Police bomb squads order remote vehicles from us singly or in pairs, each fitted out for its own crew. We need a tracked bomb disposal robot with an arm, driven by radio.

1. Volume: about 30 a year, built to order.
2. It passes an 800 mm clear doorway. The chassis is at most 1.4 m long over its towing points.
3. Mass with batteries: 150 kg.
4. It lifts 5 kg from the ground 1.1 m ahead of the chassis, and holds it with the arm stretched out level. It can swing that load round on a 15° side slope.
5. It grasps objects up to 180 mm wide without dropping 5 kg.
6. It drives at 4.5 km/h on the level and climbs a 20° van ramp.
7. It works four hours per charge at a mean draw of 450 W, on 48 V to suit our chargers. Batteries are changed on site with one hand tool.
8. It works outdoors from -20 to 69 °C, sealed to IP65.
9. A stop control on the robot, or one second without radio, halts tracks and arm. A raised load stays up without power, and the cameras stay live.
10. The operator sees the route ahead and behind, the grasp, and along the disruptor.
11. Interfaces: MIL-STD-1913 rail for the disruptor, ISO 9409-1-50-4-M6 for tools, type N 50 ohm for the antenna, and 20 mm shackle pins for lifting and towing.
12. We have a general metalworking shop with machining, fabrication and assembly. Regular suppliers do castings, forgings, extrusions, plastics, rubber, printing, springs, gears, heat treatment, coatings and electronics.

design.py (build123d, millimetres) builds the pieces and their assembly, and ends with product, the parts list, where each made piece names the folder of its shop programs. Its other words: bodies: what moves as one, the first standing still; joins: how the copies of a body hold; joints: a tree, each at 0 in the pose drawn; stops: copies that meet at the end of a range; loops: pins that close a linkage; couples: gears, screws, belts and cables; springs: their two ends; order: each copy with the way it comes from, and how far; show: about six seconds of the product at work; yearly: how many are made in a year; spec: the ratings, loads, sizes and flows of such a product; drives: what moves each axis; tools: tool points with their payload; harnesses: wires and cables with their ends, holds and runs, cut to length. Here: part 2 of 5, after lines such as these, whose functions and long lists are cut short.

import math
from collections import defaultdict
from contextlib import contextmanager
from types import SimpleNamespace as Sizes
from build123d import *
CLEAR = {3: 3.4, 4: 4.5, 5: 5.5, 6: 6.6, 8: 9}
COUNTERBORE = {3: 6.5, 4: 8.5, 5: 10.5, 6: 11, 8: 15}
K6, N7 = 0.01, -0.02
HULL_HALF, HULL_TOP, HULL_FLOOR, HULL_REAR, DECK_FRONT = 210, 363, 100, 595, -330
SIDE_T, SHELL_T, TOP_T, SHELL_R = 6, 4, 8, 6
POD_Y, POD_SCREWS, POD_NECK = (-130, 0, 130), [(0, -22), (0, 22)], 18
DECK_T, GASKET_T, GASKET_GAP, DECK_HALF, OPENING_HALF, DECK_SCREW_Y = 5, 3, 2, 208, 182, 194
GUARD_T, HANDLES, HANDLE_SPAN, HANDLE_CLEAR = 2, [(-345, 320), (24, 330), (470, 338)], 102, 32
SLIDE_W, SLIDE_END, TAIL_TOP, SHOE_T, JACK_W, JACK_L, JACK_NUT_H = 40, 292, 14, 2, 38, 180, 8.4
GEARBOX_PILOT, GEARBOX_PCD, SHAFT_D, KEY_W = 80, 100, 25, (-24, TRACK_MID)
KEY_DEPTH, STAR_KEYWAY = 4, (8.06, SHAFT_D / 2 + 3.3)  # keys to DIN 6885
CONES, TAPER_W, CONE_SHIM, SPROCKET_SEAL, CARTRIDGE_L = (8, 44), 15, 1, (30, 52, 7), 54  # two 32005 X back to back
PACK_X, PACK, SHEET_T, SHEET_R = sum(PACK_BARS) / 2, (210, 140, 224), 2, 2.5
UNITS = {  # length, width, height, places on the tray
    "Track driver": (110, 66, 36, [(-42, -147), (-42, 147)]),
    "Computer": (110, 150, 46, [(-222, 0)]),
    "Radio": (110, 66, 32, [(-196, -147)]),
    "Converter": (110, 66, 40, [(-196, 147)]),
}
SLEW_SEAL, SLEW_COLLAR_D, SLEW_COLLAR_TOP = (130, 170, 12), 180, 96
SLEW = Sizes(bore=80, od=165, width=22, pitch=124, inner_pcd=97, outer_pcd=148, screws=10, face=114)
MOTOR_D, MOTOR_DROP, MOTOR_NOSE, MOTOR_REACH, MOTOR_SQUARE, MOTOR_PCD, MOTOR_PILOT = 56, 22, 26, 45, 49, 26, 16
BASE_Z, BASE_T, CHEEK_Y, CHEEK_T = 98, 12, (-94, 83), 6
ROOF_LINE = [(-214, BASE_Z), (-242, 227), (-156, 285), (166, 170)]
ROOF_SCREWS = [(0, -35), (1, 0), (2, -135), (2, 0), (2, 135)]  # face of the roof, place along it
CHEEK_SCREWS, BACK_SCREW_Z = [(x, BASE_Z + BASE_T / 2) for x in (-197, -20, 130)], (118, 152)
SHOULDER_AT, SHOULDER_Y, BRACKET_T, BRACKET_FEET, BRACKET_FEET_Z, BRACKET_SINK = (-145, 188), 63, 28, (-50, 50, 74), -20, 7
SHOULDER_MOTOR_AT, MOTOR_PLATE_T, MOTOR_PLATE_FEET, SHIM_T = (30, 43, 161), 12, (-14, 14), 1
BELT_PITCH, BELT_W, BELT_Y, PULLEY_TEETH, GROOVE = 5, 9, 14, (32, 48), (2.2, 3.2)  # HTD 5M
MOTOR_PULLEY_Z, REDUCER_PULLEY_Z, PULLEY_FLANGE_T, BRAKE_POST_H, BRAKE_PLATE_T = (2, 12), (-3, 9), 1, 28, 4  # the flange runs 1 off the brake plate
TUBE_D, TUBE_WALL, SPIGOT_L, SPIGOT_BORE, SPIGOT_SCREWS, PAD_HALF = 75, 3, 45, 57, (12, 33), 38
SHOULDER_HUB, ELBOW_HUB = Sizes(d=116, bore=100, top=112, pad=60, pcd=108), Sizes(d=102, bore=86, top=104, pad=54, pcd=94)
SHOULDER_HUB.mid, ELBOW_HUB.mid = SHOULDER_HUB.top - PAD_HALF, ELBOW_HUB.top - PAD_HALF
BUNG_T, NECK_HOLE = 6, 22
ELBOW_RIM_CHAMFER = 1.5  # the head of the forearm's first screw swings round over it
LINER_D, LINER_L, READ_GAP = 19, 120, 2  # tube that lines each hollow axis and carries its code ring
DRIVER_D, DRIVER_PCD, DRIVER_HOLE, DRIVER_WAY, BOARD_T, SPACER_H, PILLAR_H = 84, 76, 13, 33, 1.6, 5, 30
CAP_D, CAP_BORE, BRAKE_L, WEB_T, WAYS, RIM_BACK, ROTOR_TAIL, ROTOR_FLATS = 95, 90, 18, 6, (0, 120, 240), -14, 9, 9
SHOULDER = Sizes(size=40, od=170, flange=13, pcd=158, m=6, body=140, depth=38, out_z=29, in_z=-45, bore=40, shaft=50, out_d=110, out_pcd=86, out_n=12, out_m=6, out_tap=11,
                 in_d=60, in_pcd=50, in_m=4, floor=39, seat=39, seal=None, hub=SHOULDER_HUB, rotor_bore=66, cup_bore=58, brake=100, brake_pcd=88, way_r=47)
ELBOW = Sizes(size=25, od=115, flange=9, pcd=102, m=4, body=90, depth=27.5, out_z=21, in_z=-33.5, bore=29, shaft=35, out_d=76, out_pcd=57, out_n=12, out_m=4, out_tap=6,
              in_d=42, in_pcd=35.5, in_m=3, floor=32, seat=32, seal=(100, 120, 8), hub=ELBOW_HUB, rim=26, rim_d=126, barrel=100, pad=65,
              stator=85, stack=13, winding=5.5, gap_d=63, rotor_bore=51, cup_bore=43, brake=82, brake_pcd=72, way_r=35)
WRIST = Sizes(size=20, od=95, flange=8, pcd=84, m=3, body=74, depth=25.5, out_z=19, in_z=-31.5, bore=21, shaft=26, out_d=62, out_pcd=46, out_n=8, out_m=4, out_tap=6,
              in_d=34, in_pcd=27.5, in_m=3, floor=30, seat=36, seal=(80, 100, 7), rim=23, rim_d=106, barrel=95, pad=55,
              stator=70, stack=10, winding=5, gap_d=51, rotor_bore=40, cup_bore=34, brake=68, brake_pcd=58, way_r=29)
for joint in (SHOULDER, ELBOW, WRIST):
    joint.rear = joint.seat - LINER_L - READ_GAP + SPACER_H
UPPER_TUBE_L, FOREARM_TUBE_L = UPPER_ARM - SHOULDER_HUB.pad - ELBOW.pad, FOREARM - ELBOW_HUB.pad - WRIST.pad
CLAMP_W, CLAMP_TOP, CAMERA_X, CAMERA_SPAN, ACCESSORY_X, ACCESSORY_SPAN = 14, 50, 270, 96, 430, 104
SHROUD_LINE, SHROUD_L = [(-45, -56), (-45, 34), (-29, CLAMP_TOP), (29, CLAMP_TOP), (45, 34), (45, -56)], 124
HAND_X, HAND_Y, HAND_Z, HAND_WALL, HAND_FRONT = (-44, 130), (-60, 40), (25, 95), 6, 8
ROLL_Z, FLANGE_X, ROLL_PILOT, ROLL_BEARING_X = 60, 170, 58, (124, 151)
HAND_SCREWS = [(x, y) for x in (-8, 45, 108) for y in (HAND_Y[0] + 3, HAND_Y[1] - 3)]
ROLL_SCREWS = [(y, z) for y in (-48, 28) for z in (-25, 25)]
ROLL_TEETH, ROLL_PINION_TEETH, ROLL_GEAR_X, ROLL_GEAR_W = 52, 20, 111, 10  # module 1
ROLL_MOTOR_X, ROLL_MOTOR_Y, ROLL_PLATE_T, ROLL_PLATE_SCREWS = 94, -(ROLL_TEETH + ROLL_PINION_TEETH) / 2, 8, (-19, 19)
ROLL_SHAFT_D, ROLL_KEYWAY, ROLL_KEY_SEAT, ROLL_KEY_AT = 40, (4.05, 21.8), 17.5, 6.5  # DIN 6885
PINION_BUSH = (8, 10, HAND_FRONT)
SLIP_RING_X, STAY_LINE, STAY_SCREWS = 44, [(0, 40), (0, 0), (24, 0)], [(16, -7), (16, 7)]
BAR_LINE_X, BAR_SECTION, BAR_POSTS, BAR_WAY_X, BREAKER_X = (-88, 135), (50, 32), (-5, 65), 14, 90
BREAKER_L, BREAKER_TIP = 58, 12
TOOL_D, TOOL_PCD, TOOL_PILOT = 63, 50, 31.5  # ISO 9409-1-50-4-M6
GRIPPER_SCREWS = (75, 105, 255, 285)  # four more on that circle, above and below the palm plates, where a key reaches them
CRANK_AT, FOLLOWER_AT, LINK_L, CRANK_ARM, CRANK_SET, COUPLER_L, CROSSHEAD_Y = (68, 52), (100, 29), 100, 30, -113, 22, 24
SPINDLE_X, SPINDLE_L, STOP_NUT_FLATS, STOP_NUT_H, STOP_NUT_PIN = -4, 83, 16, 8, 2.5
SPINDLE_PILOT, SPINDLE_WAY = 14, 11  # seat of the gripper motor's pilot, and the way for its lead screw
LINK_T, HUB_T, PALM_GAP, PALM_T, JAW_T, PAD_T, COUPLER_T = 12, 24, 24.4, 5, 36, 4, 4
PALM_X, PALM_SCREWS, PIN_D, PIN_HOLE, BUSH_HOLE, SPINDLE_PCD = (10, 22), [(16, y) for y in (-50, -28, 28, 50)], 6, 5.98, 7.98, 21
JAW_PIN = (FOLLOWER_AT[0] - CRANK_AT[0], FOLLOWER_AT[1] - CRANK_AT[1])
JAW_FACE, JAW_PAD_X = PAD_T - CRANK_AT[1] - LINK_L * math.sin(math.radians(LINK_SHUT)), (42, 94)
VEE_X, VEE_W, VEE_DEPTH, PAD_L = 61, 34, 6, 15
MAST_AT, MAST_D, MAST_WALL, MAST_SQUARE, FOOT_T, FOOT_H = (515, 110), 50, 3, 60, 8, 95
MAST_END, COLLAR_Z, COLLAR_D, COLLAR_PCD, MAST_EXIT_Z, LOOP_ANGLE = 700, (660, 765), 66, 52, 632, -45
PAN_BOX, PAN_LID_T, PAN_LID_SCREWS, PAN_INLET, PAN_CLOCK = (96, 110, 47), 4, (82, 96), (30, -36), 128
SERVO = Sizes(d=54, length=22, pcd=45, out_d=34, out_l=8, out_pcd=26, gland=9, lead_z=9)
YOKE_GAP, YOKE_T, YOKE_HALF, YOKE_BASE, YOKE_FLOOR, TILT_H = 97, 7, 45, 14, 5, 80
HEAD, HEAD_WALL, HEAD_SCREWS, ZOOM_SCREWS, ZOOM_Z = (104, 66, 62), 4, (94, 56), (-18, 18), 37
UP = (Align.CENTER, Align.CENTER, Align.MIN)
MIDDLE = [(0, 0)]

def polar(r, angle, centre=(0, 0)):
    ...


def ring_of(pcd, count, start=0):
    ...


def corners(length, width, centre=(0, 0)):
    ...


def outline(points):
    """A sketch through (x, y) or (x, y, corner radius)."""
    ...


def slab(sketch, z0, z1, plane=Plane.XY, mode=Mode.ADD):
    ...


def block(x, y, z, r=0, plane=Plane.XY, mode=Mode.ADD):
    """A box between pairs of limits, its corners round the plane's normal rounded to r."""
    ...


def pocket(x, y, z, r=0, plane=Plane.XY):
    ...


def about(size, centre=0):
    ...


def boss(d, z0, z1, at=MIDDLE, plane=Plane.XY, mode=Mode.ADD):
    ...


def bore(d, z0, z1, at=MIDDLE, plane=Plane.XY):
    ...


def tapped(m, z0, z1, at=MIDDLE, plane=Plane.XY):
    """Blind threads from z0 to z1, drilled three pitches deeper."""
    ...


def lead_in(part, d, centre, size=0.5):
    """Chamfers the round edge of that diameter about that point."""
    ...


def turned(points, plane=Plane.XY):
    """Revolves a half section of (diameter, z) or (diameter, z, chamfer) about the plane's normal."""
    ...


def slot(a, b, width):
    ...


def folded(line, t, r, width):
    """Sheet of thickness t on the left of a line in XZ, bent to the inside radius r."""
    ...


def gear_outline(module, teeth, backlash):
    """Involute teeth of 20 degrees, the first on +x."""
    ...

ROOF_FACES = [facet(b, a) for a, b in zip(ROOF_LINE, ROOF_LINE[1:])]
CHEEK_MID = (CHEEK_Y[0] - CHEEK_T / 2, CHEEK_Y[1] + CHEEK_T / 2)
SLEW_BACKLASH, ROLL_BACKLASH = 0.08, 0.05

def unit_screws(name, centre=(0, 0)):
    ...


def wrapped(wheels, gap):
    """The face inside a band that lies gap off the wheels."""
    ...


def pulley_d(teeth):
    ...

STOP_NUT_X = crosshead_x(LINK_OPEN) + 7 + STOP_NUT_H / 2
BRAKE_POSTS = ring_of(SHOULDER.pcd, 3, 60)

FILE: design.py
def pulley_grooves(teeth, z0, z1):  # HTD 5M
    with BuildSketch(mode=Mode.PRIVATE) as grooves:
        with PolarLocations(pulley_d(teeth) / 2, teeth):
            SlotOverall(2 * GROOVE[0], GROOVE[1])
    slab(grooves.sketch, z0, z1, mode=Mode.SUBTRACT)


def make_motor_pulley():
    d, (low, high) = pulley_d(PULLEY_TEETH[0]), MOTOR_PULLEY_Z
    with BuildPart() as pulley:
        turned([(0, -3), (MOTOR_PILOT - 0.03, -3, 0.5), (MOTOR_PILOT - 0.03, 0), (54, 0), (54, low), (d, low), (d, high), (35, high), (35, 6), (0, 6)])
        pulley_grooves(PULLEY_TEETH[0], low, high)
        bore(CLEAR[4], 0, 6, ring_of(MOTOR_PCD, 6))
    return pulley.part


def brake_flats(j, z):
    for s in (-1, 1):
        pocket(about(10, s * ((j.rotor_bore - 1) / 2 + 4)), about(40), z)


PULLEY_TAIL = SHOULDER.in_z - SHOULDER.rear - ROTOR_TAIL


def make_reducer_pulley():  # two flats on its tail drive the brake disc, so the arm is held even without the belt
    j, d, (low, high), tail = SHOULDER, pulley_d(PULLEY_TEETH[1]), REDUCER_PULLEY_Z, SHOULDER.rotor_bore - 1
    with BuildPart() as pulley:
        turned([(j.in_d + 0.03, low, 0.5), (d, low), (d, high), (79, high), (79, high + PULLEY_FLANGE_T), (tail, high + PULLEY_FLANGE_T), (tail, PULLEY_TAIL),
                (j.cup_bore, PULLEY_TAIL), (j.cup_bore, 8), (j.bore, 8), (j.bore, 0), (j.in_d + 0.03, 0)])
        pulley_grooves(PULLEY_TEETH[1], low, high)
        brake_flats(j, (PULLEY_TAIL - ROTOR_FLATS, PULLEY_TAIL))
        bore(CLEAR[4], 0, 8, ring_of(j.in_pcd, 6))
    return pulley.part


def make_brake_plate():
    with BuildPart() as plate:
        slab(outline([(*p, 6) for p in ring_of(SHOULDER.pcd + 24, 3, 60)]), 0, BRAKE_PLATE_T)
        bore(SHOULDER.rotor_bore + 3, 0, BRAKE_PLATE_T)
        bore(CLEAR[5], 0, BRAKE_PLATE_T, BRAKE_POSTS)
        bore(3, 0, BRAKE_PLATE_T, ring_of(SHOULDER.brake_pcd, 3, 35))
    return plate.part


def cheek_plate():
    flat = Plane.XZ.location.inverse()
    back = ROOF_LINE[-1][0]
    slab(outline([ROOF_LINE[0], *[(*p, 4) for p in ROOF_LINE[1:3]], ROOF_LINE[3], (back, BASE_Z)]), *about(CHEEK_T))
    bore(CLEAR[5], *about(CHEEK_T), CHEEK_SCREWS)
    for k, u in ROOF_SCREWS:
        tapped(3, 0, -7, [(u, 0)], Plane(flat * ROOF_FACES[k].location))
    tapped(3, back, back - 7, [(z, 0) for z in BACK_SCREW_Z], Plane.YZ)


def make_left_cheek():
    with BuildPart() as cheek:
        cheek_plate()
    return cheek.part


def make_right_cheek():
    with BuildPart() as cheek:
        cheek_plate()
        bore(SHOULDER.body + 2, *about(CHEEK_T), [SHOULDER_AT])
    return cheek.part


def make_turret_roof():
    slope, eaves, r = ROOF_FACES[2], CHEEK_T + 1, MOTOR_D / 2 + 1
    with BuildPart() as roof:
        folded(ROOF_LINE, SHEET_T, SHEET_R, 2 * (eaves - CHEEK_Y[0]))
        pocket((-300, 300), (CHEEK_Y[1] + eaves, 200), (0, 300))
        with BuildSketch(slope):  # the shoulder motor comes through here, in a bead of sealant that is not drawn
            with Locations(((SHOULDER_MOTOR_AT[2] - slope.origin.Z) / slope.x_dir.Z, -SHOULDER_MOTOR_AT[1])):
                Ellipse(r / slope.x_dir.Z, r)
        extrude(amount=SHEET_T, mode=Mode.SUBTRACT)
        for k, u in ROOF_SCREWS:
            bore(3.8, 0, SHEET_T, [(u, -y) for y in CHEEK_MID], ROOF_FACES[k])
    return roof.part


def make_turret_back():
    with BuildPart() as back:
        block((CHEEK_Y[0] - CHEEK_T - 1, CHEEK_Y[1] + CHEEK_T + 1), (BASE_Z, ROOF_LINE[-1][1] - 1), (0, SHEET_T), 2)
        slab(slot(SHOULDER_MOTOR_AT[1:], (SHOULDER_MOTOR_AT[1], 200), MOTOR_D + 3), 0, SHEET_T, mode=Mode.SUBTRACT)
        bore(CLEAR[3], 0, SHEET_T, [(y, z) for y in CHEEK_MID for z in BACK_SCREW_Z])
    return back.part


# ---------------------------------------------------------------- arm; z is a joint's axis, from the seat of its reducer


def barrel(d, pad, z):
    """A cylinder that runs out into a flat pad."""
    touch = math.degrees(math.atan2(PAD_HALF, pad) + math.acos(d / 2 / math.hypot(pad, PAD_HALF)))
    boss(d, *z)
    slab(outline([polar(d / 2, -touch), (pad, -PAD_HALF), (pad, PAD_HALF), polar(d / 2, touch)]), *z)


def neck(d, pad, middle, z):
    """A barrel with the spigot that an arm tube is bonded and screwed on."""
    fit = TUBE_D - 2 * TUBE_WALL - 0.2
    barrel(d, pad, z)
    turned([(0, pad), (fit, pad), (fit, pad + SPIGOT_L, 1), (0, pad + SPIGOT_L)], Plane((0, 0, middle), x_dir=(0, 1, 0), z_dir=(1, 0, 0)))
    bore(5, *about(TUBE_D, middle), [(pad + x, 0) for x in SPIGOT_SCREWS])


def output_seat(part, j):
    """Pilot and screw holes for a reducer's output, and the seat of the cable liner."""
    bore(j.out_d + 0.04, 0, j.out_z)
    lead_in(part, j.out_d + 0.04, (0, 0, j.out_z - 2))
    bore(j.shaft + 4, 0, j.out_z + 2)
    bore(LINER_D, 0, j.seat)
    bore(CLEAR[j.out_m], 0, j.floor, ring_of(j.out_pcd, j.out_n))


def seal_land(j, top):
    """The skirt round a reducer's nose on which the joint's lip seal runs."""
    low = j.flange + 6
    turned([(j.body + 2, low), (j.seal[0], low, 0.8), (j.seal[0], top), (0, top), (0, j.out_z - 2), (j.body + 2, j.out_z - 2)])


def arm_hub(j):
    h, low = j.hub, j.hub.mid - PAD_HALF
    with BuildPart() as hub:
        neck(h.d, h.pad, h.mid, (low, h.top))
        if j.seal:
            seal_land(j, low)
        else:
            boss(h.d, j.out_z - 2, low)
        bore(h.bore, j.floor, h.top)
        bore(SPIGOT_BORE, 0, h.pad + SPIGOT_L, [(0, h.mid)], Plane.YZ)
        output_seat(hub, j)
        tapped(3, h.top, h.top - 7, ring_of(h.pcd, 4, 45))
    return hub.part


def make_shoulder_hub():
    return arm_hub(SHOULDER)


def make_elbow_hub():
    return arm_hub(ELBOW)


def cover_disc(hub):
    boss(hub.d, 0, SHEET_T)
    bore(CLEAR[3], 0, SHEET_T, ring_of(hub.pcd, 4, 45))


def make_shoulder_cover():
    with BuildPart() as cover:
        cover_disc(SHOULDER_HUB)
    return cover.part


def make_hub_cover():
    with BuildPart() as cover:
        cover_disc(ELBOW_HUB)
        bore(22.5, 0, SHEET_T)  # for the firing unit's socket
    return cover.part


def drive_housing(j):
    """From the front: seal, reducer and stator; behind a web: brake, driver board and cap."""
    middle, web, shoulder = j.rear + PAD_HALF, j.rear + BRAKE_L, j.in_z - 2.5 - j.stack
    with BuildPart() as housing:
        neck(j.barrel, j.pad, middle, (j.rear, middle + PAD_HALF))
        barrel(j.rim_d, j.pad, (RIM_BACK, middle + PAD_HALF))
        boss(j.rim_d, middle + PAD_HALF, j.rim)
        turned([(DRIVER_D + 2, j.rear), (CAP_BORE - 0.1, j.rear), (CAP_BORE - 0.1, j.rear - 5, 0.5), (DRIVER_D + 2, j.rear - 5)])
        for d, z in ((j.seal[1], j.rim - j.seal[2]), (j.od + 1, 0), (j.body, -j.depth - 1), (j.stator + 0.05, shoulder), (j.stator - 4, web + WEB_T), (j.rotor_bore + 3, web)):
            bore(d, z, j.rim)
        lead_in(housing, j.seal[1], (0, 0, j.rim))
        lead_in(housing, j.body, (0, 0, 0))
        bore(j.brake + 1, j.rear, web)
        for angle in WAYS[1:]:  # ways for the motor's leads
            slab(slot((0, 0), polar(j.stator / 2 - 9.5, angle), 14), web, web + WEB_T, mode=Mode.SUBTRACT)
        bore(SPIGOT_BORE, j.barrel / 2, j.pad + SPIGOT_L, [(0, middle)], Plane.YZ)
        bore(16, 0, j.pad, [(0, middle - 20)], Plane.YZ)  # way for the bus
        slab(slot((0, 0), (DRIVER_WAY, 0), 14), j.rear, web, mode=Mode.SUBTRACT)  # in which it bends toward the board
        tapped(j.m, 0, -9, ring_of(j.pcd, 12, 15))
        bore(3, web, web + WEB_T, ring_of(j.brake_pcd, 3, 35))
        if j.brake < DRIVER_PCD:
            tapped(3, j.rear, j.rear + 7, ring_of(DRIVER_PCD, 3, 60))
    return housing.part


def make_elbow_housing():
    with BuildPart() as housing:
        add(drive_housing(ELBOW))
        lead_in(housing, ELBOW.rim_d, (0, 0, ELBOW.rim), ELBOW_RIM_CHAMFER)
    return housing.part


def make_wrist_housing():
    return drive_housing(WRIST)


def rotor_shaft(j):
    """A cup on the reducer's input: the rotor is bonded on it, and two flats drive the brake disc."""
    front, seat, end, tail = j.in_z + 3.5, j.in_z - 0.5, j.rear + ROTOR_TAIL, j.rotor_bore - 1
    with BuildPart() as shaft:
        turned([(j.in_d + 0.03, front, 0.5), (j.rotor_bore + 4, front), (j.rotor_bore + 4, seat), (j.rotor_bore - 0.03, seat), (j.rotor_bore - 0.03, seat - j.stack - 5),
                (tail, seat - j.stack - 6), (tail, end), (j.cup_bore, end), (j.cup_bore, j.in_z - 4), (j.bore, j.in_z - 4), (j.bore, j.in_z), (j.in_d + 0.03, j.in_z)])
        brake_flats(j, (end, end + ROTOR_FLATS))
        bore(CLEAR[3], j.in_z - 4, j.in_z, ring_of(j.in_pcd, 6))
    return shaft.part


def make_elbow_rotor_shaft():
    return rotor_shaft(ELBOW)


def make_wrist_rotor_shaft():
    return rotor_shaft(WRIST)


def make_cable_liner():
    with BuildPart() as liner:
        turned([(15, -LINER_L, 0.5), (LINER_D - 0.05, -LINER_L, 0.5), (LINER_D - 0.05, 0), (24, 0), (24, 3), (15, 3, 1.5)])
    return liner.part


def make_cable_bung():  # slit, so that it goes round the threaded bus; it is pushed into the spigot from the open hub
    with BuildPart() as bung:
        boss(SPIGOT_BORE + 0.6, 0, BUNG_T)
        bore(4.6, 0, BUNG_T)
        pocket((0, SPIGOT_BORE), about(0.4), (0, BUNG_T))
    return bung.part


def make_joint_driver():
    with BuildPart() as board:
        boss(DRIVER_D, 0, BOARD_T)
        bore(DRIVER_HOLE, 0, BOARD_T, [(0, 0), (DRIVER_WAY, 0)])
        for angle in WAYS[1:]:
            slab(slot(polar(DRIVER_WAY, angle), polar(50, angle), 14), 0, BOARD_T, mode=Mode.SUBTRACT)
        bore(3.2, 0, BOARD_T, ring_of(DRIVER_PCD, 3, 60))
    return board.part


def make_joint_cap():
    floor = SPACER_H + BOARD_T + PILLAR_H
    with BuildPart() as cap:
        turned([(CAP_BORE + 2.3, 0.2), (CAP_D, 0.2), (CAP_D, floor + 3, 2), (0, floor + 3), (0, floor), (CAP_BORE, floor), (CAP_BORE, 2.2), (CAP_BORE + 2.3, 2.2)])
        bore(CLEAR[3], floor, floor + 3, ring_of(DRIVER_PCD, 3, 60))
    return cap.part


def make_upper_arm_tube():
    with BuildPart() as tube:
        arm_tube(UPPER_TUBE_L)
    return tube.part


def make_forearm_tube():
    with BuildPart() as tube:
        arm_tube(FOREARM_TUBE_L)
        bore(NECK_HOLE, 0, TUBE_D, [(CAMERA_X - ELBOW_HUB.pad, 0)], Plane.XZ)
    return tube.part


def arm_tube(length):
    boss(TUBE_D, 0, length, MIDDLE, Plane.YZ)
    bore(TUBE_D - 2 * TUBE_WALL, 0, length, MIDDLE, Plane.YZ)
    bore(CLEAR[5], *about(TUBE_D + 2), [(x, 0) for end in SPIGOT_SCREWS for x in (end, length - end)])


def make_forearm_clamp():
    with BuildPart() as clamp:
        slab(outline([(-20, CLAMP_TOP, 4), (-43, 20, 30), (-43, -25, 40), (-10, -44, 6), (-10, -56, 2), (10, -56, 2), (10, -44, 6), (43, -25, 40), (43, 20, 30), (20, CLAMP_TOP, 4)]), *about(CLAMP_W))
        bore(TUBE_D, *about(CLAMP_W))
        pocket(about(3.5), (-60, 0), about(CLAMP_W))
        bore(CLEAR[4], 0, 10, [(-51, 0)], Plane.YZ)
        bore(4, -10, 0, [(-51, 0)], Plane.YZ)
        bore(4, -CLAMP_TOP, 0, MIDDLE, Plane.XZ)
    return clamp.part


def make_camera_shroud():
    with BuildPart() as shroud:
        folded(SHROUD_LINE, SHEET_T, SHEET_R, SHROUD_L)
        bore(POD_NECK + 1, CLAMP_TOP, CLAMP_TOP + SHEET_T)
        bore(CLEAR[4], CLAMP_TOP, CLAMP_TOP + SHEET_T, [(0, x) for x in about(CAMERA_SPAN)])
    return shroud.part


# ---------------------------------------------------------------- wrist and gripper

ROLL_AXIS = Plane((0, 0, ROLL_Z), x_dir=(0, 1, 0), z_dir=(1, 0, 0))


def gripper_screws(turn=0):
    return [polar(TOOL_PCD / 2, angle + turn) for angle in GRIPPER_SCREWS]


def hand_outline(inset, front, r):
    (x0, x1), (y0, y1) = HAND_X, HAND_Y
    return outline([(x0 + inset, y0 + inset, 30 - inset), (x1 - front, y0 + inset, r), (x1 - front, y1 - inset, r), (x0 + inset, y1 - inset, 30 - inset)])


def make_hand_body():
    (_, front), (top, bottom) = HAND_X, HAND_Y
    with BuildPart() as hand:
        slab(hand_outline(0, 0, 2), *HAND_Z)
        slab(hand_outline(HAND_WALL, HAND_FRONT, 10), WRIST.floor, HAND_Z[1], mode=Mode.SUBTRACT)
        seal_land(WRIST, HAND_Z[0])
        boss(26, WRIST.floor, WRIST.seat)
        output_seat(hand, WRIST)
        tapped(3, HAND_Z[1], HAND_Z[1] - 7, HAND_SCREWS)
        bore(3, HAND_Z[0], WRIST.floor, [(SLIP_RING_X - 6 + x, y) for x, y in STAY_SCREWS])
        bore(ROLL_PILOT, front - 20, front, MIDDLE, ROLL_AXIS)
        bore(5, front - 20, front, ROLL_SCREWS, ROLL_AXIS)
        bore(PINION_BUSH[1] - 0.02, front - HAND_FRONT, front, [(ROLL_MOTOR_Y, 0)], ROLL_AXIS)
        roof = (-top - HAND_WALL, -top)
        bore(CLEAR[4], *roof, [(ROLL_MOTOR_X + ROLL_PLATE_T / 2, ROLL_Z + z) for z in ROLL_PLATE_SCREWS], Plane.XZ)
        bore(4, *roof, [(x, ROLL_Z) for x in BAR_POSTS], Plane.XZ)
        bore(13, *roof, [(BAR_WAY_X, ROLL_Z + 14)], Plane.XZ)
        bore(6, -bottom, HAND_WALL - bottom, [(BREAKER_X, ROLL_Z)], Plane.XZ)
    return hand.part


def make_hand_cover():
    with BuildPart() as cover:
        slab(hand_outline(0, 0, 2), 0, SHEET_T)
        bore(CLEAR[3], 0, SHEET_T, HAND_SCREWS)
    return cover.part


def make_roll_housing():
    front, (rear_seat, front_seat) = HAND_X[1], ROLL_BEARING_X
    with BuildPart() as housing:
        block((HAND_Y[0] + 2, HAND_Y[1] - 2), about(HAND_Z[1] - HAND_Z[0]), (front, front + 7), 8)
        turned([(0, rear_seat), (ROLL_PILOT - 0.04, rear_seat, 0.5), (ROLL_PILOT - 0.04, front), (62, front), (62, front_seat + 7), (0, front_seat + 7)])
        bore(48, rear_seat, front_seat)
        for z in ROLL_BEARING_X:
            bore(52 + N7, z, z + 7)
        lead_in(housing, 52 + N7, (0, 0, rear_seat))
        lead_in(housing, 52 + N7, (0, 0, front_seat + 7))
        bore(CLEAR[5], front, front + 7, ROLL_SCREWS)
    return housing.part


def make_roll_shaft():
    shoulder, groove, d = ROLL_BEARING_X[1] + 7, ROLL_GEAR_X - 1.85, ROLL_SHAFT_D + K6
    with BuildPart() as shaft:  # DIN 471 groove; the flange is ISO 9409-1-50-4-M6
        turned([(22, SLIP_RING_X), (34, SLIP_RING_X, 0.5), (34, groove - 4), (d, groove - 4, 0.5), (d, groove), (37.5, groove), (37.5, ROLL_GEAR_X),
                (d, ROLL_GEAR_X), (d, shoulder), (44, shoulder), (44, shoulder + 2), (TOOL_D, shoulder + 2), (TOOL_D, FLANGE_X, 0.5),
                (TOOL_PILOT, FLANGE_X, 0.5), (TOOL_PILOT, FLANGE_X - 6), (30, FLANGE_X - 6), (30, SLIP_RING_X + 30), (22, SLIP_RING_X + 30)])
        bore(6, shoulder + 2, FLANGE_X, ring_of(TOOL_PCD, 4, 45) + gripper_screws(90))
        bore(PIN_HOLE, shoulder + 2, FLANGE_X, [(0, TOOL_PCD / 2)])
        slab(slot(*[(0, ROLL_GEAR_X + z) for z in about(6, ROLL_KEY_AT)], 4), ROLL_KEY_SEAT, ROLL_SHAFT_D, Plane.YZ, Mode.SUBTRACT)
        bore(4, 0, 20, [(0, SLIP_RING_X + 12)], Plane.YZ)
    return shaft.part


def make_roll_gear():
    with BuildPart() as gear:
        slab(gear_outline(1, ROLL_TEETH, ROLL_BACKLASH), 0, ROLL_GEAR_W)
        boss(45.5, ROLL_GEAR_W, ROLL_BEARING_X[0] - ROLL_GEAR_X)
        bore(ROLL_SHAFT_D + 0.05, 0, 20)
        pocket((0, ROLL_KEYWAY[1]), about(ROLL_KEYWAY[0]), (0, 20))
    return gear.part


def make_roll_pinion():  # its journal runs in the hand's front wall, and takes most of the tooth force off the gearhead
    with BuildPart() as pinion:
        slab(gear_outline(1, ROLL_PINION_TEETH, ROLL_BACKLASH), 0, ROLL_GEAR_W)
        boss(17, -8, 0)
        turned([(0, ROLL_GEAR_W), (PINION_BUSH[0] - 0.04, ROLL_GEAR_W), (PINION_BUSH[0] - 0.04, ROLL_GEAR_W + 8.5, 0.5), (0, ROLL_GEAR_W + 8.5)])
        bore(8.02, -8, 4.5)
        bore(7.5, 4.5, 5)
        bore(4, 0, 10, [(0, -4)], Plane.YZ)
    return pinion.part


def make_roll_motor_plate():
    top = HAND_Y[0] + HAND_WALL - ROLL_MOTOR_Y
    with BuildPart() as plate:
        slab(outline([(top, -24), (15, -24, 8), (15, 24, 8), (top, 24)]), 0, ROLL_PLATE_T)
        bore(16, 0, ROLL_PLATE_T)
        bore(CLEAR[3], 0, ROLL_PLATE_T, ring_of(26, 4, 45))
        tapped(4, top, top + 8, [(z, ROLL_PLATE_T / 2) for z in ROLL_PLATE_SCREWS], Plane.YZ)
    return plate.part


def make_slip_ring_stay():
    with BuildPart() as stay:
        folded(STAY_LINE, SHEET_T, SHEET_R, 24)
        pocket(about(7.3), about(11, ROLL_Z - WRIST.floor), (0, SHEET_T), 1, Plane.YZ)
        bore(CLEAR[3], 0, SHEET_T, STAY_SCREWS)
    return stay.part


def make_camera_bar():
    (x0, x1), (wide, high) = BAR_LINE_X, BAR_SECTION
    with BuildPart() as bar:
        block((x0, x1), about(wide), (0, high), 6)
        chamfer(bar.faces().sort_by(Axis.Z)[-1].edges(), 3)
        pocket((x0 + 3, x1 - 22), about(wide - 6), (2.5, high - 3), 3)
        pocket((-14, x1 - 22), about(wide - 4), (0, 3), 3)
        posts = [(x, 0) for x in BAR_POSTS]
        boss(13, 0, high, posts)
        bore(CLEAR[4], 0, high, posts)
        bore(COUNTERBORE[4], 7, high, posts)
        bore(22.3, x1 - 22, x1, [(0, high / 2)], Plane.YZ)
    return bar.part


def make_glass_breaker():
    with BuildPart() as spike:
        turned([(0, 0), (15, 0, 0.5), (15, BREAKER_L - BREAKER_TIP), (1, BREAKER_L), (0, BREAKER_L)])
        tapped(6, 0, 12)
    return spike.part


def make_palm():
    back, front = PALM_X
    with BuildPart() as palm:  # its back has the pilot and the screw circle of ISO 9409-1-50-4-M6, but its four screws stand at other places on it
        turned([(0, -4), (TOOL_PILOT - 0.03, -4, 0.5), (TOOL_PILOT - 0.03, 0), (TOOL_D + 3, 0), (TOOL_D + 3, back), (0, back)], Plane.YZ)
        block(PALM_X, about(116), about(PALM_GAP))
        bore(SPINDLE_PILOT, SPINDLE_X, 0, MIDDLE, Plane.YZ)
        lead_in(palm, SPINDLE_PILOT, (SPINDLE_X, 0, 0))
        bore(SPINDLE_WAY, 0, front, MIDDLE, Plane.YZ)
        bore(CLEAR[6], 0, back, gripper_screws(), Plane.YZ)
        bore(COUNTERBORE[6], back - 6.2, back, gripper_screws(), Plane.YZ)
        bore(6.1, 0, 7, [(TOOL_PCD / 2, 0)], Plane.YZ)
        bore(CLEAR[3], -4, front, ring_of(SPINDLE_PCD, 4, 45), Plane.YZ)
        bore(COUNTERBORE[3], 11, front, ring_of(SPINDLE_PCD, 4, 45), Plane.YZ)
        bore(5, *about(PALM_GAP), PALM_SCREWS)
    return palm.part


def make_palm_plate():
    half = [(PALM_X[0] + 0.2, 60, 3), (CRANK_AT[0] + 8, 62, 10), (FOLLOWER_AT[0] + 11, 33, 10), (FOLLOWER_AT[0] + 9, 17, 6), (86, 12, 6)]
    with BuildPart() as plate:
        slab(outline([(x, -y, r) for x, y, r in half] + half[::-1]), 0, PALM_T)
        bore(CLEAR[5], 0, PALM_T, PALM_SCREWS)
        bore(PIN_HOLE, 0, PALM_T, [(x, s * y) for x, y in (CRANK_AT, FOLLOWER_AT) for s in (-1, 1)])
        bore(22, 0, PALM_T, [(44, -38), (44, 38)])
    return plate.part


def finger_link(ends):
    with BuildPart() as link:
        with BuildSketch() as arms:
            for end in ends:
                add(slot((0, 0), end, 14))
            if len(ends) > 1:
                fillet(arms.vertices().sort_by_distance((*polar(8.4, CRANK_SET / 2), 0))[0], 6)
        extrude(amount=LINK_T / 2, both=True)
        boss(14, *about(HUB_T))
        bore(BUSH_HOLE, *about(HUB_T), MIDDLE + ends)
    return link.part


def make_finger_crank():
    return finger_link([(LINK_L, 0), polar(CRANK_ARM, CRANK_SET)])


def make_finger_link():
    return finger_link([(LINK_L, 0)])


def make_coupler():
    with BuildPart() as coupler:
        slab(slot((0, 0), (COUPLER_L, 0), 13), *about(COUPLER_T))
        bore(PIN_HOLE, *about(COUPLER_T), [(0, 0), (COUPLER_L, 0)])
    return coupler.part


def make_crosshead():
    with BuildPart() as nut:
        slab(slot((0, -CROSSHEAD_Y), (0, CROSSHEAD_Y), 14), *about(LINK_T))
        block(about(14), about(20), about(HUB_T + 0.2))
        bore(10, -7, 7, MIDDLE, Plane.YZ)
        bore(PIN_D + 0.03, *about(LINK_T), [(0, -CROSSHEAD_Y), (0, CROSSHEAD_Y)])
    return nut.part


def make_spindle_stop_nut():  # once it is set, the screw is drilled through its cross hole and both are pinned
    with BuildPart() as nut:
        hexagon(STOP_NUT_FLATS, *about(STOP_NUT_H))
        bore(10, *about(STOP_NUT_H))
        bore(STOP_NUT_PIN, *about(STOP_NUT_FLATS), MIDDLE, Plane.XZ)
    return nut.part


def make_jaw():
    tip, (near, far) = JAW_PAD_X[1] + 1, about(VEE_W, VEE_X)
    vee = [(near, JAW_FACE), (VEE_X, JAW_FACE + VEE_DEPTH, 7.5), (far, JAW_FACE)]  # it keeps a pipe from swinging
    with BuildPart() as jaw:
        slab(outline([(-9, 9, 8), (-9, -6, 8), (26, JAW_FACE, 6), *vee, (tip, JAW_FACE), (tip, JAW_FACE + 7, 4), (46, -10, 20), (6, 9, 8)]), *about(JAW_T))
        pocket((-10, JAW_PAD_X[0]), (-40, 10), about(LINK_T + 0.4))
        bore(PIN_HOLE, *about(JAW_T), [(0, 0), JAW_PIN])
    return jaw.part


def make_jaw_pad():
    with BuildPart() as pad:
        block(about(PAD_L), about(JAW_T - 2), (0, PAD_T), 2)
    return pad.part


# ---------------------------------------------------------------- mast


def make_mast_foot():
    with BuildPart() as foot:
        turned([(30, 0), (99, 0), (99, FOOT_T, 1), (70, FOOT_T), (70, FOOT_H, 4), (MAST_D + 0.2, FOOT_H, 0.5), (MAST_D + 0.2, FOOT_T), (30, FOOT_T)])
        bore(CLEAR[6], 0, FOOT_T, corners(MAST_SQUARE, MAST_SQUARE))
        bore(6, 0, 40, [(0, 30), (0, FOOT_H - 20)], Plane.YZ)
    return foot.part


def make_mast_tube():
    base = HULL_TOP + FOOT_T
    with BuildPart() as tube:
        boss(MAST_D, 0, MAST_END - base)
        bore(MAST_D - 2 * MAST_WALL, 0, MAST_END - base)
        bore(13, 0, MAST_D, [(0, MAST_EXIT_Z - base)], Plane.YZ)
    return tube.part


def make_mast_collar():
    low, high = (z - MAST_END for z in COLLAR_Z)
    with BuildPart() as collar:
        turned([(MAST_D + 0.2, low, 0.5), (COLLAR_D, low, 2), (COLLAR_D, high), (40, high), (40, 0), (MAST_D + 0.2, 0)])
        tapped(4, high, high - 9, ring_of(COLLAR_PCD, 4))
        bore(6, 0, 40, [(0, low + 10), (0, -10)], Plane.YZ)
    return collar.part

def make_pan_base():
    long, wide, high = PAN_BOX
    with BuildPart() as base:
        block(about(long), about(wide), (0, high), 6)
        pocket(about(long - 8), about(wide - 8), (4, high), 20)
        bore(CLEAR[4], 0, 4, ring_of(COLLAR_PCD, 4))
        bore(13, 0, 4, [PAN_INLET])
        tapped(3, high, high - 7, corners(*PAN_LID_SCREWS))
    return base.part


def make_pan_lid():
    with BuildPart() as lid:
        block(about(PAN_BOX[0]), about(PAN_BOX[1]), (0, PAN_LID_T), 6)
        bore(SERVO.out_d + 1, 0, PAN_LID_T)
        bore(CLEAR[3], 0, PAN_LID_T, corners(*PAN_LID_SCREWS) + ring_of(SERVO.pcd, 4, PAN_CLOCK + 45))
    return lid.part


def make_camera_yoke():
    inner, outer = YOKE_GAP / 2, YOKE_GAP / 2 + YOKE_T
    with BuildPart() as yoke:
        slab(outline([(-YOKE_HALF, 0), (YOKE_HALF, 0), (YOKE_HALF, YOKE_BASE), (29, TILT_H + 29, 24), (-29, TILT_H + 29, 24), (-YOKE_HALF, YOKE_BASE)]), -outer, outer, Plane.XZ)
        pocket(about(100), about(YOKE_GAP), (YOKE_BASE, 200))
        slab(slot((0, 0), (0, inner - 21), 36), YOKE_FLOOR, YOKE_BASE, mode=Mode.SUBTRACT)  # the tilt actuator's lead lies in here
        slab(slot((0, 0), (0, inner - 21), 10), 0, YOKE_FLOOR, mode=Mode.SUBTRACT)  # rain runs out here, past the pan actuator's flange
        bore(CLEAR[3], 0, YOKE_FLOOR, ring_of(SERVO.out_pcd, 4, 45))
        bore(CLEAR[3], -outer, -inner, [(x, TILT_H + z) for x, z in ring_of(SERVO.pcd, 4, 45)], Plane.XZ)
        bore(PIN_HOLE, inner, outer, [(0, TILT_H)], Plane.XZ)
    return yoke.part


def make_camera_housing():
    long, high, wide = HEAD
    with BuildPart() as housing:
        block(about(long), about(high), (0, wide), 4)
        pocket(about(long - 2 * HEAD_WALL), about(high - 2 * HEAD_WALL), (HEAD_WALL, wide), 12)
        bore(16, 0, HEAD_WALL)
        bore(CLEAR[3], 0, HEAD_WALL, ring_of(SERVO.out_pcd, 4, 45))
        tapped(3, wide, wide - 7, corners(*HEAD_SCREWS))
        bore(32, long / 2 - HEAD_WALL, long / 2, [(0, ZOOM_Z)], Plane.YZ)
        bore(40.2, long / 2 - 2, long / 2, [(0, ZOOM_Z)], Plane.YZ)
        bore(CLEAR[3], -high / 2, HEAD_WALL - high / 2, [(x, ZOOM_Z) for x in ZOOM_SCREWS], Plane.XZ)
    return housing.part


def make_camera_lid():
    with BuildPart() as lid:
        block(about(HEAD[0]), about(HEAD[1]), (0, HEAD_WALL), 4)
        bore(CLEAR[3], 0, HEAD_WALL, corners(*HEAD_SCREWS))
        bore(COUNTERBORE[3], 2, HEAD_WALL, corners(*HEAD_SCREWS))
        boss(14, -1.5, 0)
        bore(PIN_D + 0.1, -0.3, HEAD_WALL)  # blind, so the tilt pin lets no water in
    return lid.part


# ---------------------------------------------------------------- standard parts


def hexagon(flats, z0, z1, mode=Mode.ADD):
    slab(outline(ring_of(flats / math.cos(math.radians(30)), 6)), z0, z1, mode=mode)


def shank(m, length):
    return [(0, -length), (m, -length, min(0.12 * m, 0.6)), (m, 0)]


def make_cap_screw(m, length):  # ISO 4762
    head, key = {3: (5.5, 2.5), 4: (7, 3), 5: (8.5, 4), 6: (10, 5), 8: (13, 6)}[m]
    with BuildPart() as screw:
        turned([*shank(m, length), (head, 0), (head, m, m / 10), (0, m)])
        hexagon(key, 0.45 * m, m, Mode.SUBTRACT)
    return screw.part


def make_button_screw(m, length):  # ISO 7380
    head, key = {3: (5.7, 2), 4: (7.6, 2.5), 5: (9.5, 3)}[m]
    with BuildPart() as screw:
        turned([*shank(m, length), (head, 0), (head, 0.08 * m), (0.9 * head, 0.22 * m), (0.7 * head, 0.42 * m), (0.45 * head, 0.55 * m), (0, 0.55 * m)])
        hexagon(key, 0.2 * m, m, Mode.SUBTRACT)
    return screw.part


def make_set_screw(m, length):  # ISO 4026
    with BuildPart() as screw:
        turned([*shank(m, length), (0, 0)])
        hexagon(m / 2, -m / 2, 0, Mode.SUBTRACT)
    return screw.part


def make_jack_screw():
    with BuildPart() as bolt:
        turned([*shank(10, JACK_L), (0, 0)])
        hexagon(16, 0, 6.4)
    return bolt.part


def hex_nut(m, flats, high, collar=0):
    with BuildPart() as nut:
        hexagon(flats, 0, high)
        boss(0.9 * flats, 0, high + collar)
        bore(m, 0, high + collar)
    return nut.part


def make_jam_nut():
    return hex_nut(10, 16, JACK_NUT_H)


def make_button_nut():
    return hex_nut(22, 27, 4)


def make_vent_nut():
    return hex_nut(12, 17, 4)


def sleeve(inside, outside, length):
    with BuildPart() as part:
        turned([(inside, 0), (outside, 0), (outside, length), (inside, length)])
    return part.part


def make_slide_washer():
    return sleeve(10.5, 20, 2)


def make_link_bush():
    return sleeve(PIN_D + 0.03, 8, LINK_T)


def make_pinion_bush():
    return sleeve(*PINION_BUSH)


def make_cone_shim():  # chosen from 0.5 to 1.2 thick, for 0.05 of end play
    return sleeve(25.1, 35, CONE_SHIM)


def make_thumb_screw():  # DIN 653
    with BuildPart() as screw:
        turned([*shank(6, 16), (24, 0, 0.5), (24, 5, 0.5), (0, 5)])
    return screw.part


def make_gasket_ring():
    return sleeve(5.3, 9, GASKET_GAP)


def make_lid_seal_washer():  # steel ring and rubber lip as one
    return sleeve(5, 10, 1)


def make_cap_seal_washer():
    return sleeve(3, 7.5, 1)


def make_code_ring():
    return sleeve(LINER_D, 34, 4)


def make_cable_bush():
    return sleeve(4.2, 13.2, 8)


def make_axis_grommet():
    return sleeve(4.2, DRIVER_HOLE + 0.2, 5)


def make_neck_grommet():
    return sleeve(POD_NECK - 0.4, NECK_HOLE + 0.4, 10)


def make_tie_mount():
    with BuildPart() as mount:
        block(about(13), about(13), (0, 1.2), 1.5)
        block(about(9), about(5), (1.2, 4.5))
        pocket(about(5), about(5), (1.2, 3))
    return mount.part


def make_camera_window():
    return sleeve(0, 40, 2)


def dowel(length, d=PIN_D):
    with BuildPart() as pin:
        turned([(0, 0), (d, 0, d / 10), (d, length, d / 10), (0, length)])
    return pin.part


def make_stop_pin():
    return dowel(16, 8)


def make_rim_dowel():
    return dowel(40)


def make_stop_nut_pin():  # ISO 8752
    d, (low, high) = STOP_NUT_PIN, about(STOP_NUT_FLATS)
    with BuildPart() as pin:
        turned([(d - 1, low), (d, low, 0.3), (d, high, 0.3), (d - 1, high)])
        pocket((0, d), about(0.3), (low, high))
    return pin.part


def make_finger_pin():
    return dowel(35)


def make_coupler_pin():
    return dowel(20)


def make_flange_dowel():
    return dowel(16)


def make_tilt_pin():
    return dowel(12)


def make_wheel_bearing_inner():
    return sleeve(20, 27, 12)


def make_wheel_bearing_outer():
    with BuildPart() as ring:  # with its balls and seals
        turned([(27.1, 0.3), (35, 0.3), (35, 0), (42, 0), (42, 12), (35, 12), (35, 11.7), (27.1, 11.7)])
    return ring.part


def make_sprocket_bearing_cone():
    with BuildPart() as ring:  # with the room that its rollers and cage take
        turned([(25, 0), (36.6, 0), (36.6, 1.5), (41.2, 1.5), (43.9, 3.5), (37.9, 14), (30, 14), (30, TAPER_W), (25, TAPER_W)])
    return ring.part


def make_sprocket_bearing_cup():
    with BuildPart() as ring:
        turned([(44, 3.5), (47, 3.5), (47, TAPER_W, 0.6), (37.4, TAPER_W)])
    return ring.part


def make_roll_bearing_inner():
    return sleeve(40, 45.9, 7)


def make_roll_bearing_outer():
    return sleeve(46, 52, 7)


def circlip(inside, outside, t, gap):
    with BuildPart() as clip:
        turned([(inside, 0), (outside, 0), (outside, t), (inside, t)])
        pocket((-outside, 0), about(gap), (0, t))
        bore(1.5, 0, t, [(-(inside + outside) / 4 + 0.7, y) for y in about(gap + 3.5)])
    return clip.part


def make_wheel_circlip():
    return circlip(36.3, 44.5, 1.75, 7.1)


def make_shaft_circlip():
    return circlip(23.9, 29.9, 1.2, 4.2)


def make_roll_circlip():
    return circlip(37.5, 46.3, 1.75, 5.6)


def parallel_key(wide, high, length):
    with BuildPart() as key:
        slab(slot((0, (wide - length) / 2), (0, (length - wide) / 2), wide), 0, high, Plane.YZ)
    return key.part


def make_sprocket_key():
    return parallel_key(8, 7, 25)


def make_roll_key():
    return parallel_key(4, 4, 10)


def lip_seal(shaft, outside, wide):
    with BuildPart() as seal:
        turned([(outside - 3, 0), (outside, 0), (outside, wide), (shaft + 1, wide), (shaft + 1, wide / 2), (shaft, 2.5), (shaft, 2), (shaft + 4, 1), (shaft + 4, wide - 2), (outside - 3, wide - 2)])
    return seal.part


def make_sprocket_seal():
    return lip_seal(*SPROCKET_SEAL)


def make_turret_seal():
    return lip_seal(*SLEW_SEAL)


def make_elbow_seal():
    return lip_seal(*ELBOW.seal)


def make_wrist_seal():
    return lip_seal(*WRIST.seal)


def make_cap_o_ring():
    with BuildPart() as ring:
        Torus(CAP_BORE / 2 + 0.75, 0.75)
    return ring.part


def standoff(high, stud, m=3, flats=5.5):
    with BuildPart() as post:
        hexagon(flats, 0, high)
        boss(m, -stud, 0)
        bore(m, max(high - 2 * m - 1, 0.5), high)
    return post.part


def make_short_standoff():
    return standoff(SPACER_H, 6)


def make_tall_standoff():
    return standoff(PILLAR_H, 5)


def make_brake_post():
    return standoff(BRAKE_POST_H, 8, 5, 8)


def make_handle():
    out, inner, top = HANDLE_SPAN / 2 + 6, HANDLE_SPAN / 2 - 6, HANDLE_CLEAR + 8
    with BuildPart() as bow:
        slab(outline([(-out, 0), (-inner, 0), (-inner, HANDLE_CLEAR, 6), (inner, HANDLE_CLEAR, 6), (inner, 0), (out, 0), (out, top, 14), (-out, top, 14)]), *about(14), Plane.XZ)
        fillet(bow.edges().filter_by(lambda e: abs(e.center().Y) > 6 and e.center().Z > 1), 3)
        bore(5, 0, 10, [(x, 0) for x in about(HANDLE_SPAN)])
    return bow.part


def make_accessory_rail():  # MIL-STD-1913
    half = [(7.8, 0), (7.8, 3.4), (10.6, 6.2), (10.6, 6.8), (8, 9.4)]
    with BuildPart() as rail:
        slab(outline(half + [(-y, z) for y, z in half[::-1]]), *about(160), Plane.YZ)
        with Locations((0, 0, 6.4)), GridLocations(10, 0, 15, 1):
            Box(5.2, 22, 3, align=UP, mode=Mode.SUBTRACT)
        bore(CLEAR[4], 0, 10, [(x, 0) for x in about(ACCESSORY_SPAN)])
        bore(COUNTERBORE[4], 4, 10, [(x, 0) for x in about(ACCESSORY_SPAN)])
    return rail.part


def make_slew_bearing_outer():
    split = SLEW.pitch + 0.5
    with BuildPart() as ring:
        turned([(split, 0), (SLEW.od, 0, 1), (SLEW.od, SLEW.width, 1), (split, SLEW.width), (split, 17), (split + 12, 11), (split, 5)])
        bore(CLEAR[5], 0, SLEW.width, ring_of(SLEW.outer_pcd, SLEW.screws))
        bore(9.5, SLEW.width - 5.4, SLEW.width, ring_of(SLEW.outer_pcd, SLEW.screws))
    return ring.part


def make_slew_bearing_inner():
    split = SLEW.pitch - 0.5
    with BuildPart() as ring:
        turned([(SLEW.bore, 0, 1), (split, 0), (split, 4.6), (split + 12.8, 11), (split, 17.4), (split, SLEW.width), (SLEW.bore, SLEW.width, 1)])
        bore(5, 0, SLEW.width, ring_of(SLEW.inner_pcd, SLEW.screws))
    return ring.part


def make_shoulder_belt():  # its teeth are left off
    pulleys = [((SHOULDER_MOTOR_AT[0], SHOULDER_MOTOR_AT[2]), pulley_d(PULLEY_TEETH[0]) / 2), (SHOULDER_AT, pulley_d(PULLEY_TEETH[1]) / 2)]
    with BuildPart() as belt:
        slab(wrapped(pulleys, 1.7), *about(BELT_W))
        slab(wrapped(pulleys, 0), *about(BELT_W), mode=Mode.SUBTRACT)
    return belt.part


# ---------------------------------------------------------------- bought units

PLUGS = {"XT90": (21, 10.4, 10), "XT30": (10.2, 5.2, 6), "MR60": (19, 8, 8), "JST VH 4": (16, 9, 7), "JST PA 4": (10, 5.3, 5), "M8 6": (8, 8, 3), "RJ45": (13.5, 13, 13), "SMA": (8, 8, 4),
         **{f"JST XH {n}": (2.5 * n + 2.3, 5.7, 5) for n in (2, 4, 8, 10)}, **{f"JST GH {n}": (1.25 * n + 1.3, 4.2, 3) for n in (2, 4, 6)}}


def port(plug, at, out=(0, 0, 1), row=(1, 0, 0)):
    return plug, Plane(at, x_dir=row, z_dir=out)


DOWN, BACK, ACROSS = (0, 0, -1), (-1, 0, 0), (0, 1, 0)
PORTS = {
    "Battery pack": {"out": port("XT90", (-PACK[0] / 2, 48, 150), BACK, ACROSS)},
    "Track motor": {"phases": port("MR60", (0, 66, -160), ACROSS), "feedback": port("JST XH 8", (0, 66, -135), ACROSS)},
    "Track driver": {"supply": port("XT90", (-42, 0, 36), row=ACROSS), "bus": port("JST XH 4", (-16, 0, 36), row=ACROSS),
                     "feedback": port("JST XH 8", (12, 0, 36), row=ACROSS), "phases": port("MR60", (40, 0, 36), row=ACROSS)},
    "Computer": {"main": port("JST XH 10", (42, 0, 46), row=ACROSS), "radio": port("RJ45", (0, -58, 46)), "tether": port("JST XH 4", (42, 58, 46), row=ACROSS),
                 "rear": port("JST XH 2", (42, 32, 46), row=ACROSS), "front": port("JST XH 2", (-42, -10, 46), row=ACROSS), "intercom": port("JST XH 4", (-42, 15, 46), row=ACROSS),
                 "left lamp": port("JST XH 2", (-42, -55, 46), row=ACROSS), "right lamp": port("JST XH 2", (-42, 55, 46), row=ACROSS)},
    "Radio": {"data": port("RJ45", (-26, 0, 32)), "aerial": port("SMA", (35, 0, 32))},
    "Converter": {"power": port("JST VH 4", (35, 0, 40), row=ACROSS)},
    "Driving camera": {"video": port("JST XH 2", (0, 0, -10), DOWN)},
    "Head lamp": {"supply": port("JST XH 2", (0, 0, -10), DOWN)},
    "Intercom": {"audio": port("JST XH 4", (0, 0, -10), DOWN)},
    "Aiming camera": {"video": port("JST XH 4", (0, 0, -16), DOWN)},
    "Gripper camera": {"video": port("JST XH 2", (0, 0, -40), DOWN)},
    "Charge socket": {"back": port("XT30", (0, 0, -18), DOWN)},
    "Tether socket": {"back": port("JST XH 4", (0, 0, -18), DOWN)},
    "Antenna socket": {"back": port("SMA", (0, 0, -12), DOWN)},
    "Roll motor": {"bus": port("JST XH 8", (0, 0, -72), DOWN)},
    "Gripper motor": {"bus": port("JST PA 4", (0, 0, -76), DOWN)},
    "Firing unit": {"bus": port("JST XH 8", (-22, 0, -12), DOWN, ACROSS)},
    "Camera actuator": {"in": port("M8 6", (SERVO.d / 2 - 1, 0, -SERVO.length / 2), (1, 0, 0), (0, 0, 1))},
    "Zoom camera": {"video": port("JST GH 6", (-30, 0, ZOOM_Z - 10), BACK, ACROSS)},
}


def sockets(piece):
    for plug, plane in PORTS[piece].values():
        wide, thick, deep = PLUGS[plug]
        pocket(about(wide + 0.4), about(thick + 0.4), (-deep, 1), plane=plane)
        block(about(wide / 2), about(thick / 4), (-deep, -1), plane=plane)  # the row of contacts


def electronics_case(name):
    long, wide, high, _ = UNITS[name]
    with BuildPart() as case:
        block(about(long + 24), about(wide), (0, 3), 4)
        block(about(long), about(wide), (3, high), 4)
        with Locations((0, 0, 6)), GridLocations(8, wide, 11, 2):  # cooling ribs
            Box(4, 8, high, align=UP, mode=Mode.SUBTRACT)
        bore(CLEAR[4], 0, 3, unit_screws(name))
        sockets(name)
    return case.part


def make_track_driver():
    return electronics_case("Track driver")


def make_computer():
    return electronics_case("Computer")


def make_radio():
    return electronics_case("Radio")


def make_converter():
    return electronics_case("Converter")


def make_battery_pack():
    with BuildPart() as pack:
        block(about(PACK[0]), about(PACK[1]), (0, PACK[2]))
        fillet(pack.edges(), 6)
        pocket(about(115), about(110), (PACK[2] - 45, PACK[2]), 12)
        block(about(115), about(20), (PACK[2] - 10, PACK[2]))  # carrying handle
        sockets("Battery pack")
    return pack.part


def make_track_motor():
    with BuildPart() as motor:  # gearbox, motor, brake and encoder cover
        turned([(0, -181), (100, -181, 3), (100, -140), (118, -140), (118, -70), (108, -70), (108, -22), (118, -22), (118, -SIDE_T), (GEARBOX_PILOT - 0.03, -SIDE_T),
                (GEARBOX_PILOT - 0.03, 3.5, 0.5), (40, 3.5), (40, 2.2), (45.2, 2.2), (45.2, -48.2), (0, -48.2)])
        block(about(36), (40, 66), (-174, -122))
        bore(8, -SIDE_T, -22, ring_of(GEARBOX_PCD, 4, 45))
        sockets("Track motor")
    return motor.part


def make_track_motor_output():
    with BuildPart() as hub:
        turned([(0, -48), (45, -48), (45, 2), (SHAFT_D, 2, 0.5), (SHAFT_D, -44), (0, -44)])
        pocket((0, STAR_KEYWAY[1]), about(STAR_KEYWAY[0]), (-44, 2))
    return hub.part


def angle_motor(tail):
    """A round right-angle gearhead that goes through a wall, with its flange and motor behind; the output looks along z."""
    axis = Plane((0, 0, -MOTOR_DROP), x_dir=(0, 1, 0), z_dir=(1, 0, 0))
    with BuildPart() as motor:
        turned([(0, -MOTOR_NOSE), (MOTOR_D - 0.06, -MOTOR_NOSE, 2), (MOTOR_D - 0.06, MOTOR_REACH), (MOTOR_D, MOTOR_REACH), (MOTOR_D, tail - 46), (MOTOR_D - 2, tail - 45), (MOTOR_D, tail - 44),
                (MOTOR_D, tail, 3), (0, tail)], axis)
        block(about(60), about(60), (MOTOR_REACH, MOTOR_REACH + 6), 5, axis)
        bore(CLEAR[4], MOTOR_REACH, MOTOR_REACH + 6, corners(MOTOR_SQUARE, MOTOR_SQUARE), axis)
        pocket((-30, 32), about(60), (-2, 10))
        bore(34.2, -10.2, 0)
    return motor.part


def make_turret_motor():
    return angle_motor(172)


def make_shoulder_motor():
    return angle_motor(212)


def angle_output():
    with BuildPart() as flange:
        turned([(0, -10), (34, -10), (34, 0), (MOTOR_PILOT, 0), (MOTOR_PILOT, -4), (0, -4)])
        bore(4, -7, 0, ring_of(MOTOR_PCD, 6))
    return flange.part


def make_turret_motor_output():
    return angle_output()


def make_shoulder_motor_output():
    return angle_output()


def make_reducer(j):
    with BuildPart() as case:
        turned([(j.shaft + 0.9, -j.depth), (j.body, -j.depth, 0.8), (j.body, 0), (j.od, 0), (j.od, j.flange), (j.body, j.flange), (j.body, j.out_z - 3, 0.8),
                (j.out_d + 0.9, j.out_z - 3), (j.out_d + 0.9, 2), (j.shaft + 0.9, 2)])
        bore(j.m + 0.5, 0, j.flange, ring_of(j.pcd, 12))
    return case.part


def make_reducer_output(j):
    with BuildPart() as disc:
        turned([(j.shaft + 0.9, 2.3), (j.out_d, 2.3), (j.out_d, j.out_z, 0.5), (j.shaft + 0.9, j.out_z)])
        bore(j.out_m, j.out_z - j.out_tap, j.out_z, ring_of(j.out_pcd, j.out_n))
    return disc.part


def make_reducer_input(j):
    with BuildPart() as shaft:
        turned([(j.bore, j.in_z), (j.in_d, j.in_z), (j.in_d, -j.depth - 0.4), (j.shaft, -j.depth - 0.4), (j.shaft, j.out_z + 1, 0.5), (j.bore, j.out_z + 1)])
        bore(j.in_m, j.in_z, j.in_z + 4.5, ring_of(j.in_pcd, 6))
    return shaft.part


def make_stator(j):
    coil, inside, end = j.stator - 5, j.gap_d + 2.6, -j.stack - j.winding - 2.5
    with BuildPart() as stator:  # stack, end windings and Hall board
        turned([(j.gap_d, 0), (inside, 0), (inside, j.winding, 1.5), (coil, j.winding, 1.5), (coil, 0), (j.stator, 0), (j.stator, -j.stack), (coil, -j.stack), (coil, end, 1),
                (inside, end, 1), (inside, -j.stack), (j.gap_d, -j.stack)])
    return stator.part


def make_rotor(j):
    with BuildPart() as rotor:
        turned([(j.rotor_bore, 2), (j.gap_d - 1.2, 2), (j.gap_d - 1.2, -j.stack - 2), (j.rotor_bore, -j.stack - 2)])
        with PolarLocations(j.gap_d / 2, 20):  # gaps between the magnets
            Box(6, 0.5, 3 * j.stack, mode=Mode.SUBTRACT)
    return rotor.part


def make_brake(j):
    mounts = ring_of(j.brake_pcd, 3, 35)
    with BuildPart() as brake:  # z = 0 is its back
        boss(j.brake, 0, BRAKE_L)
        bore(j.rotor_bore, 0, BRAKE_L)
        bore(j.rotor_bore + 8, 11.8, 16.2)
        for angle in WAYS:
            slab(slot(polar(j.way_r + 0.5, angle), polar(j.brake, angle), 15), 0, BRAKE_L, mode=Mode.SUBTRACT)
        bore(CLEAR[3], 0, BRAKE_L, mounts)
        bore(6, 0, 4, mounts)
        if j.brake > DRIVER_PCD:
            bore(3, 0, 7, ring_of(DRIVER_PCD, 3, 60))
    return brake.part


def make_brake_disc(j):
    tail = j.rotor_bore - 1
    with BuildPart() as disc:
        boss(j.rotor_bore + 3, 12, 16)
        with BuildSketch(Plane.XY.offset(12)):
            Circle(tail / 2 + 0.03)
            Rectangle(tail - 1.94, 2 * tail, mode=Mode.INTERSECT)
        extrude(amount=4, mode=Mode.SUBTRACT)
    return disc.part


def make_roll_motor():
    with BuildPart() as motor:
        turned([(0, -72), (32, -72, 1), (32, 0), (15.97, 0), (15.97, 3), (8.2, 3), (8.2, -8), (0, -8)])
        bore(3, -6, 0, ring_of(26, 4, 45))
        sockets("Roll motor")
    return motor.part


def make_roll_motor_shaft():
    with BuildPart() as shaft:
        boss(8, -7.8, 21)
        pocket((3, 5), about(8), (9, 21))
    return shaft.part


def make_gripper_motor():
    with BuildPart() as motor:
        turned([(0, -76), (28, -76, 1), (28, 0), (SPINDLE_PILOT - 0.03, 0), (SPINDLE_PILOT - 0.03, 3), (10.2, 3), (10.2, -8), (0, -8)])
        bore(3, -6, 0, ring_of(SPINDLE_PCD, 4, 45))
        sockets("Gripper motor")
    return motor.part


def make_gripper_lead_screw():
    with BuildPart() as spindle:
        turned([(0, -7.8), (10, -7.8), (10, SPINDLE_L, 0.8), (0, SPINDLE_L)])
        bore(STOP_NUT_PIN, -5, 5, [(0, STOP_NUT_X - SPINDLE_X)], Plane.XZ)
    return spindle.part


def make_slip_ring():
    with BuildPart() as capsule:
        turned([(10.2, 0), (21.96, 0), (21.96, 26), (0, 26), (0, 10.2), (14.2, 10.2), (14.2, 1.8), (10.2, 1.8)])
    return capsule.part


def make_slip_ring_stub():
    with BuildPart() as stub:
        boss(10, -9, 2)
        boss(14, 2, 10)
        for s in (-1, 1):
            pocket(about(3, 5 * s), about(10), (-9, -1))
    return stub.part


def make_camera_actuator():
    with BuildPart() as case:
        turned([(0, -SERVO.length), (SERVO.d, -SERVO.length, 1), (SERVO.d, 0, 1), (SERVO.out_d + 0.2, 0), (SERVO.out_d + 0.2, -5.2), (0, -5.2)])
        bore(3, -SERVO.length, 0, ring_of(SERVO.pcd, 4, 45))
        sockets("Camera actuator")
    return case.part


def make_camera_actuator_output():
    with BuildPart() as flange:
        boss(SERVO.out_d, -5, SERVO.out_l)
        bore(3, SERVO.out_l - 7, SERVO.out_l, ring_of(SERVO.out_pcd, 4, 45))
        boss(SERVO.gland, SERVO.out_l, SERVO.out_l + SERVO.lead_z + 3)  # potted outlet of its cable
    return flange.part


def make_zoom_camera():
    with BuildPart() as camera:
        block((-30, 34), (-24, HEAD[1] / 2 - HEAD_WALL), about(46, ZOOM_Z), 3)
        boss(34, 34, 46, [(0, ZOOM_Z)], Plane.YZ)
        bore(26, 44, 46, [(0, ZOOM_Z)], Plane.YZ)
        bore(3, -29, -22, [(x, ZOOM_Z) for x in ZOOM_SCREWS], Plane.XZ)
        sockets("Zoom camera")
    return camera.part


def pod(name, long, wide, high, screws=POD_SCREWS, neck_l=10):
    """A sealed case on two screws, with its socket in a neck that goes through the wall."""
    block(about(long), about(wide), (0, high), 6)
    boss(POD_NECK, -neck_l, 0)
    bore(CLEAR[4], 0, high, screws)
    bore(8, 6, high, screws)
    sockets(name)


def make_driving_camera():
    with BuildPart() as camera:
        pod("Driving camera", 40, 58, 20)
        turned([(0, 20), (30, 20), (30, 28, 1), (24, 28), (20, 25), (0, 26)])
    return camera.part


def make_head_lamp():
    with BuildPart() as lamp:
        pod("Head lamp", 46, 58, 18)
        bore(11, 21, 23, [(y, 10) for y in (-13, 0, 13)], Plane.YZ)
    return lamp.part


def make_intercom():
    with BuildPart() as case:
        pod("Intercom", 46, 58, 18)
        with Locations((0, 0, 18)), GridLocations(6, 0, 5, 1):
            Box(2.5, 26, 4, mode=Mode.SUBTRACT)
    return case.part
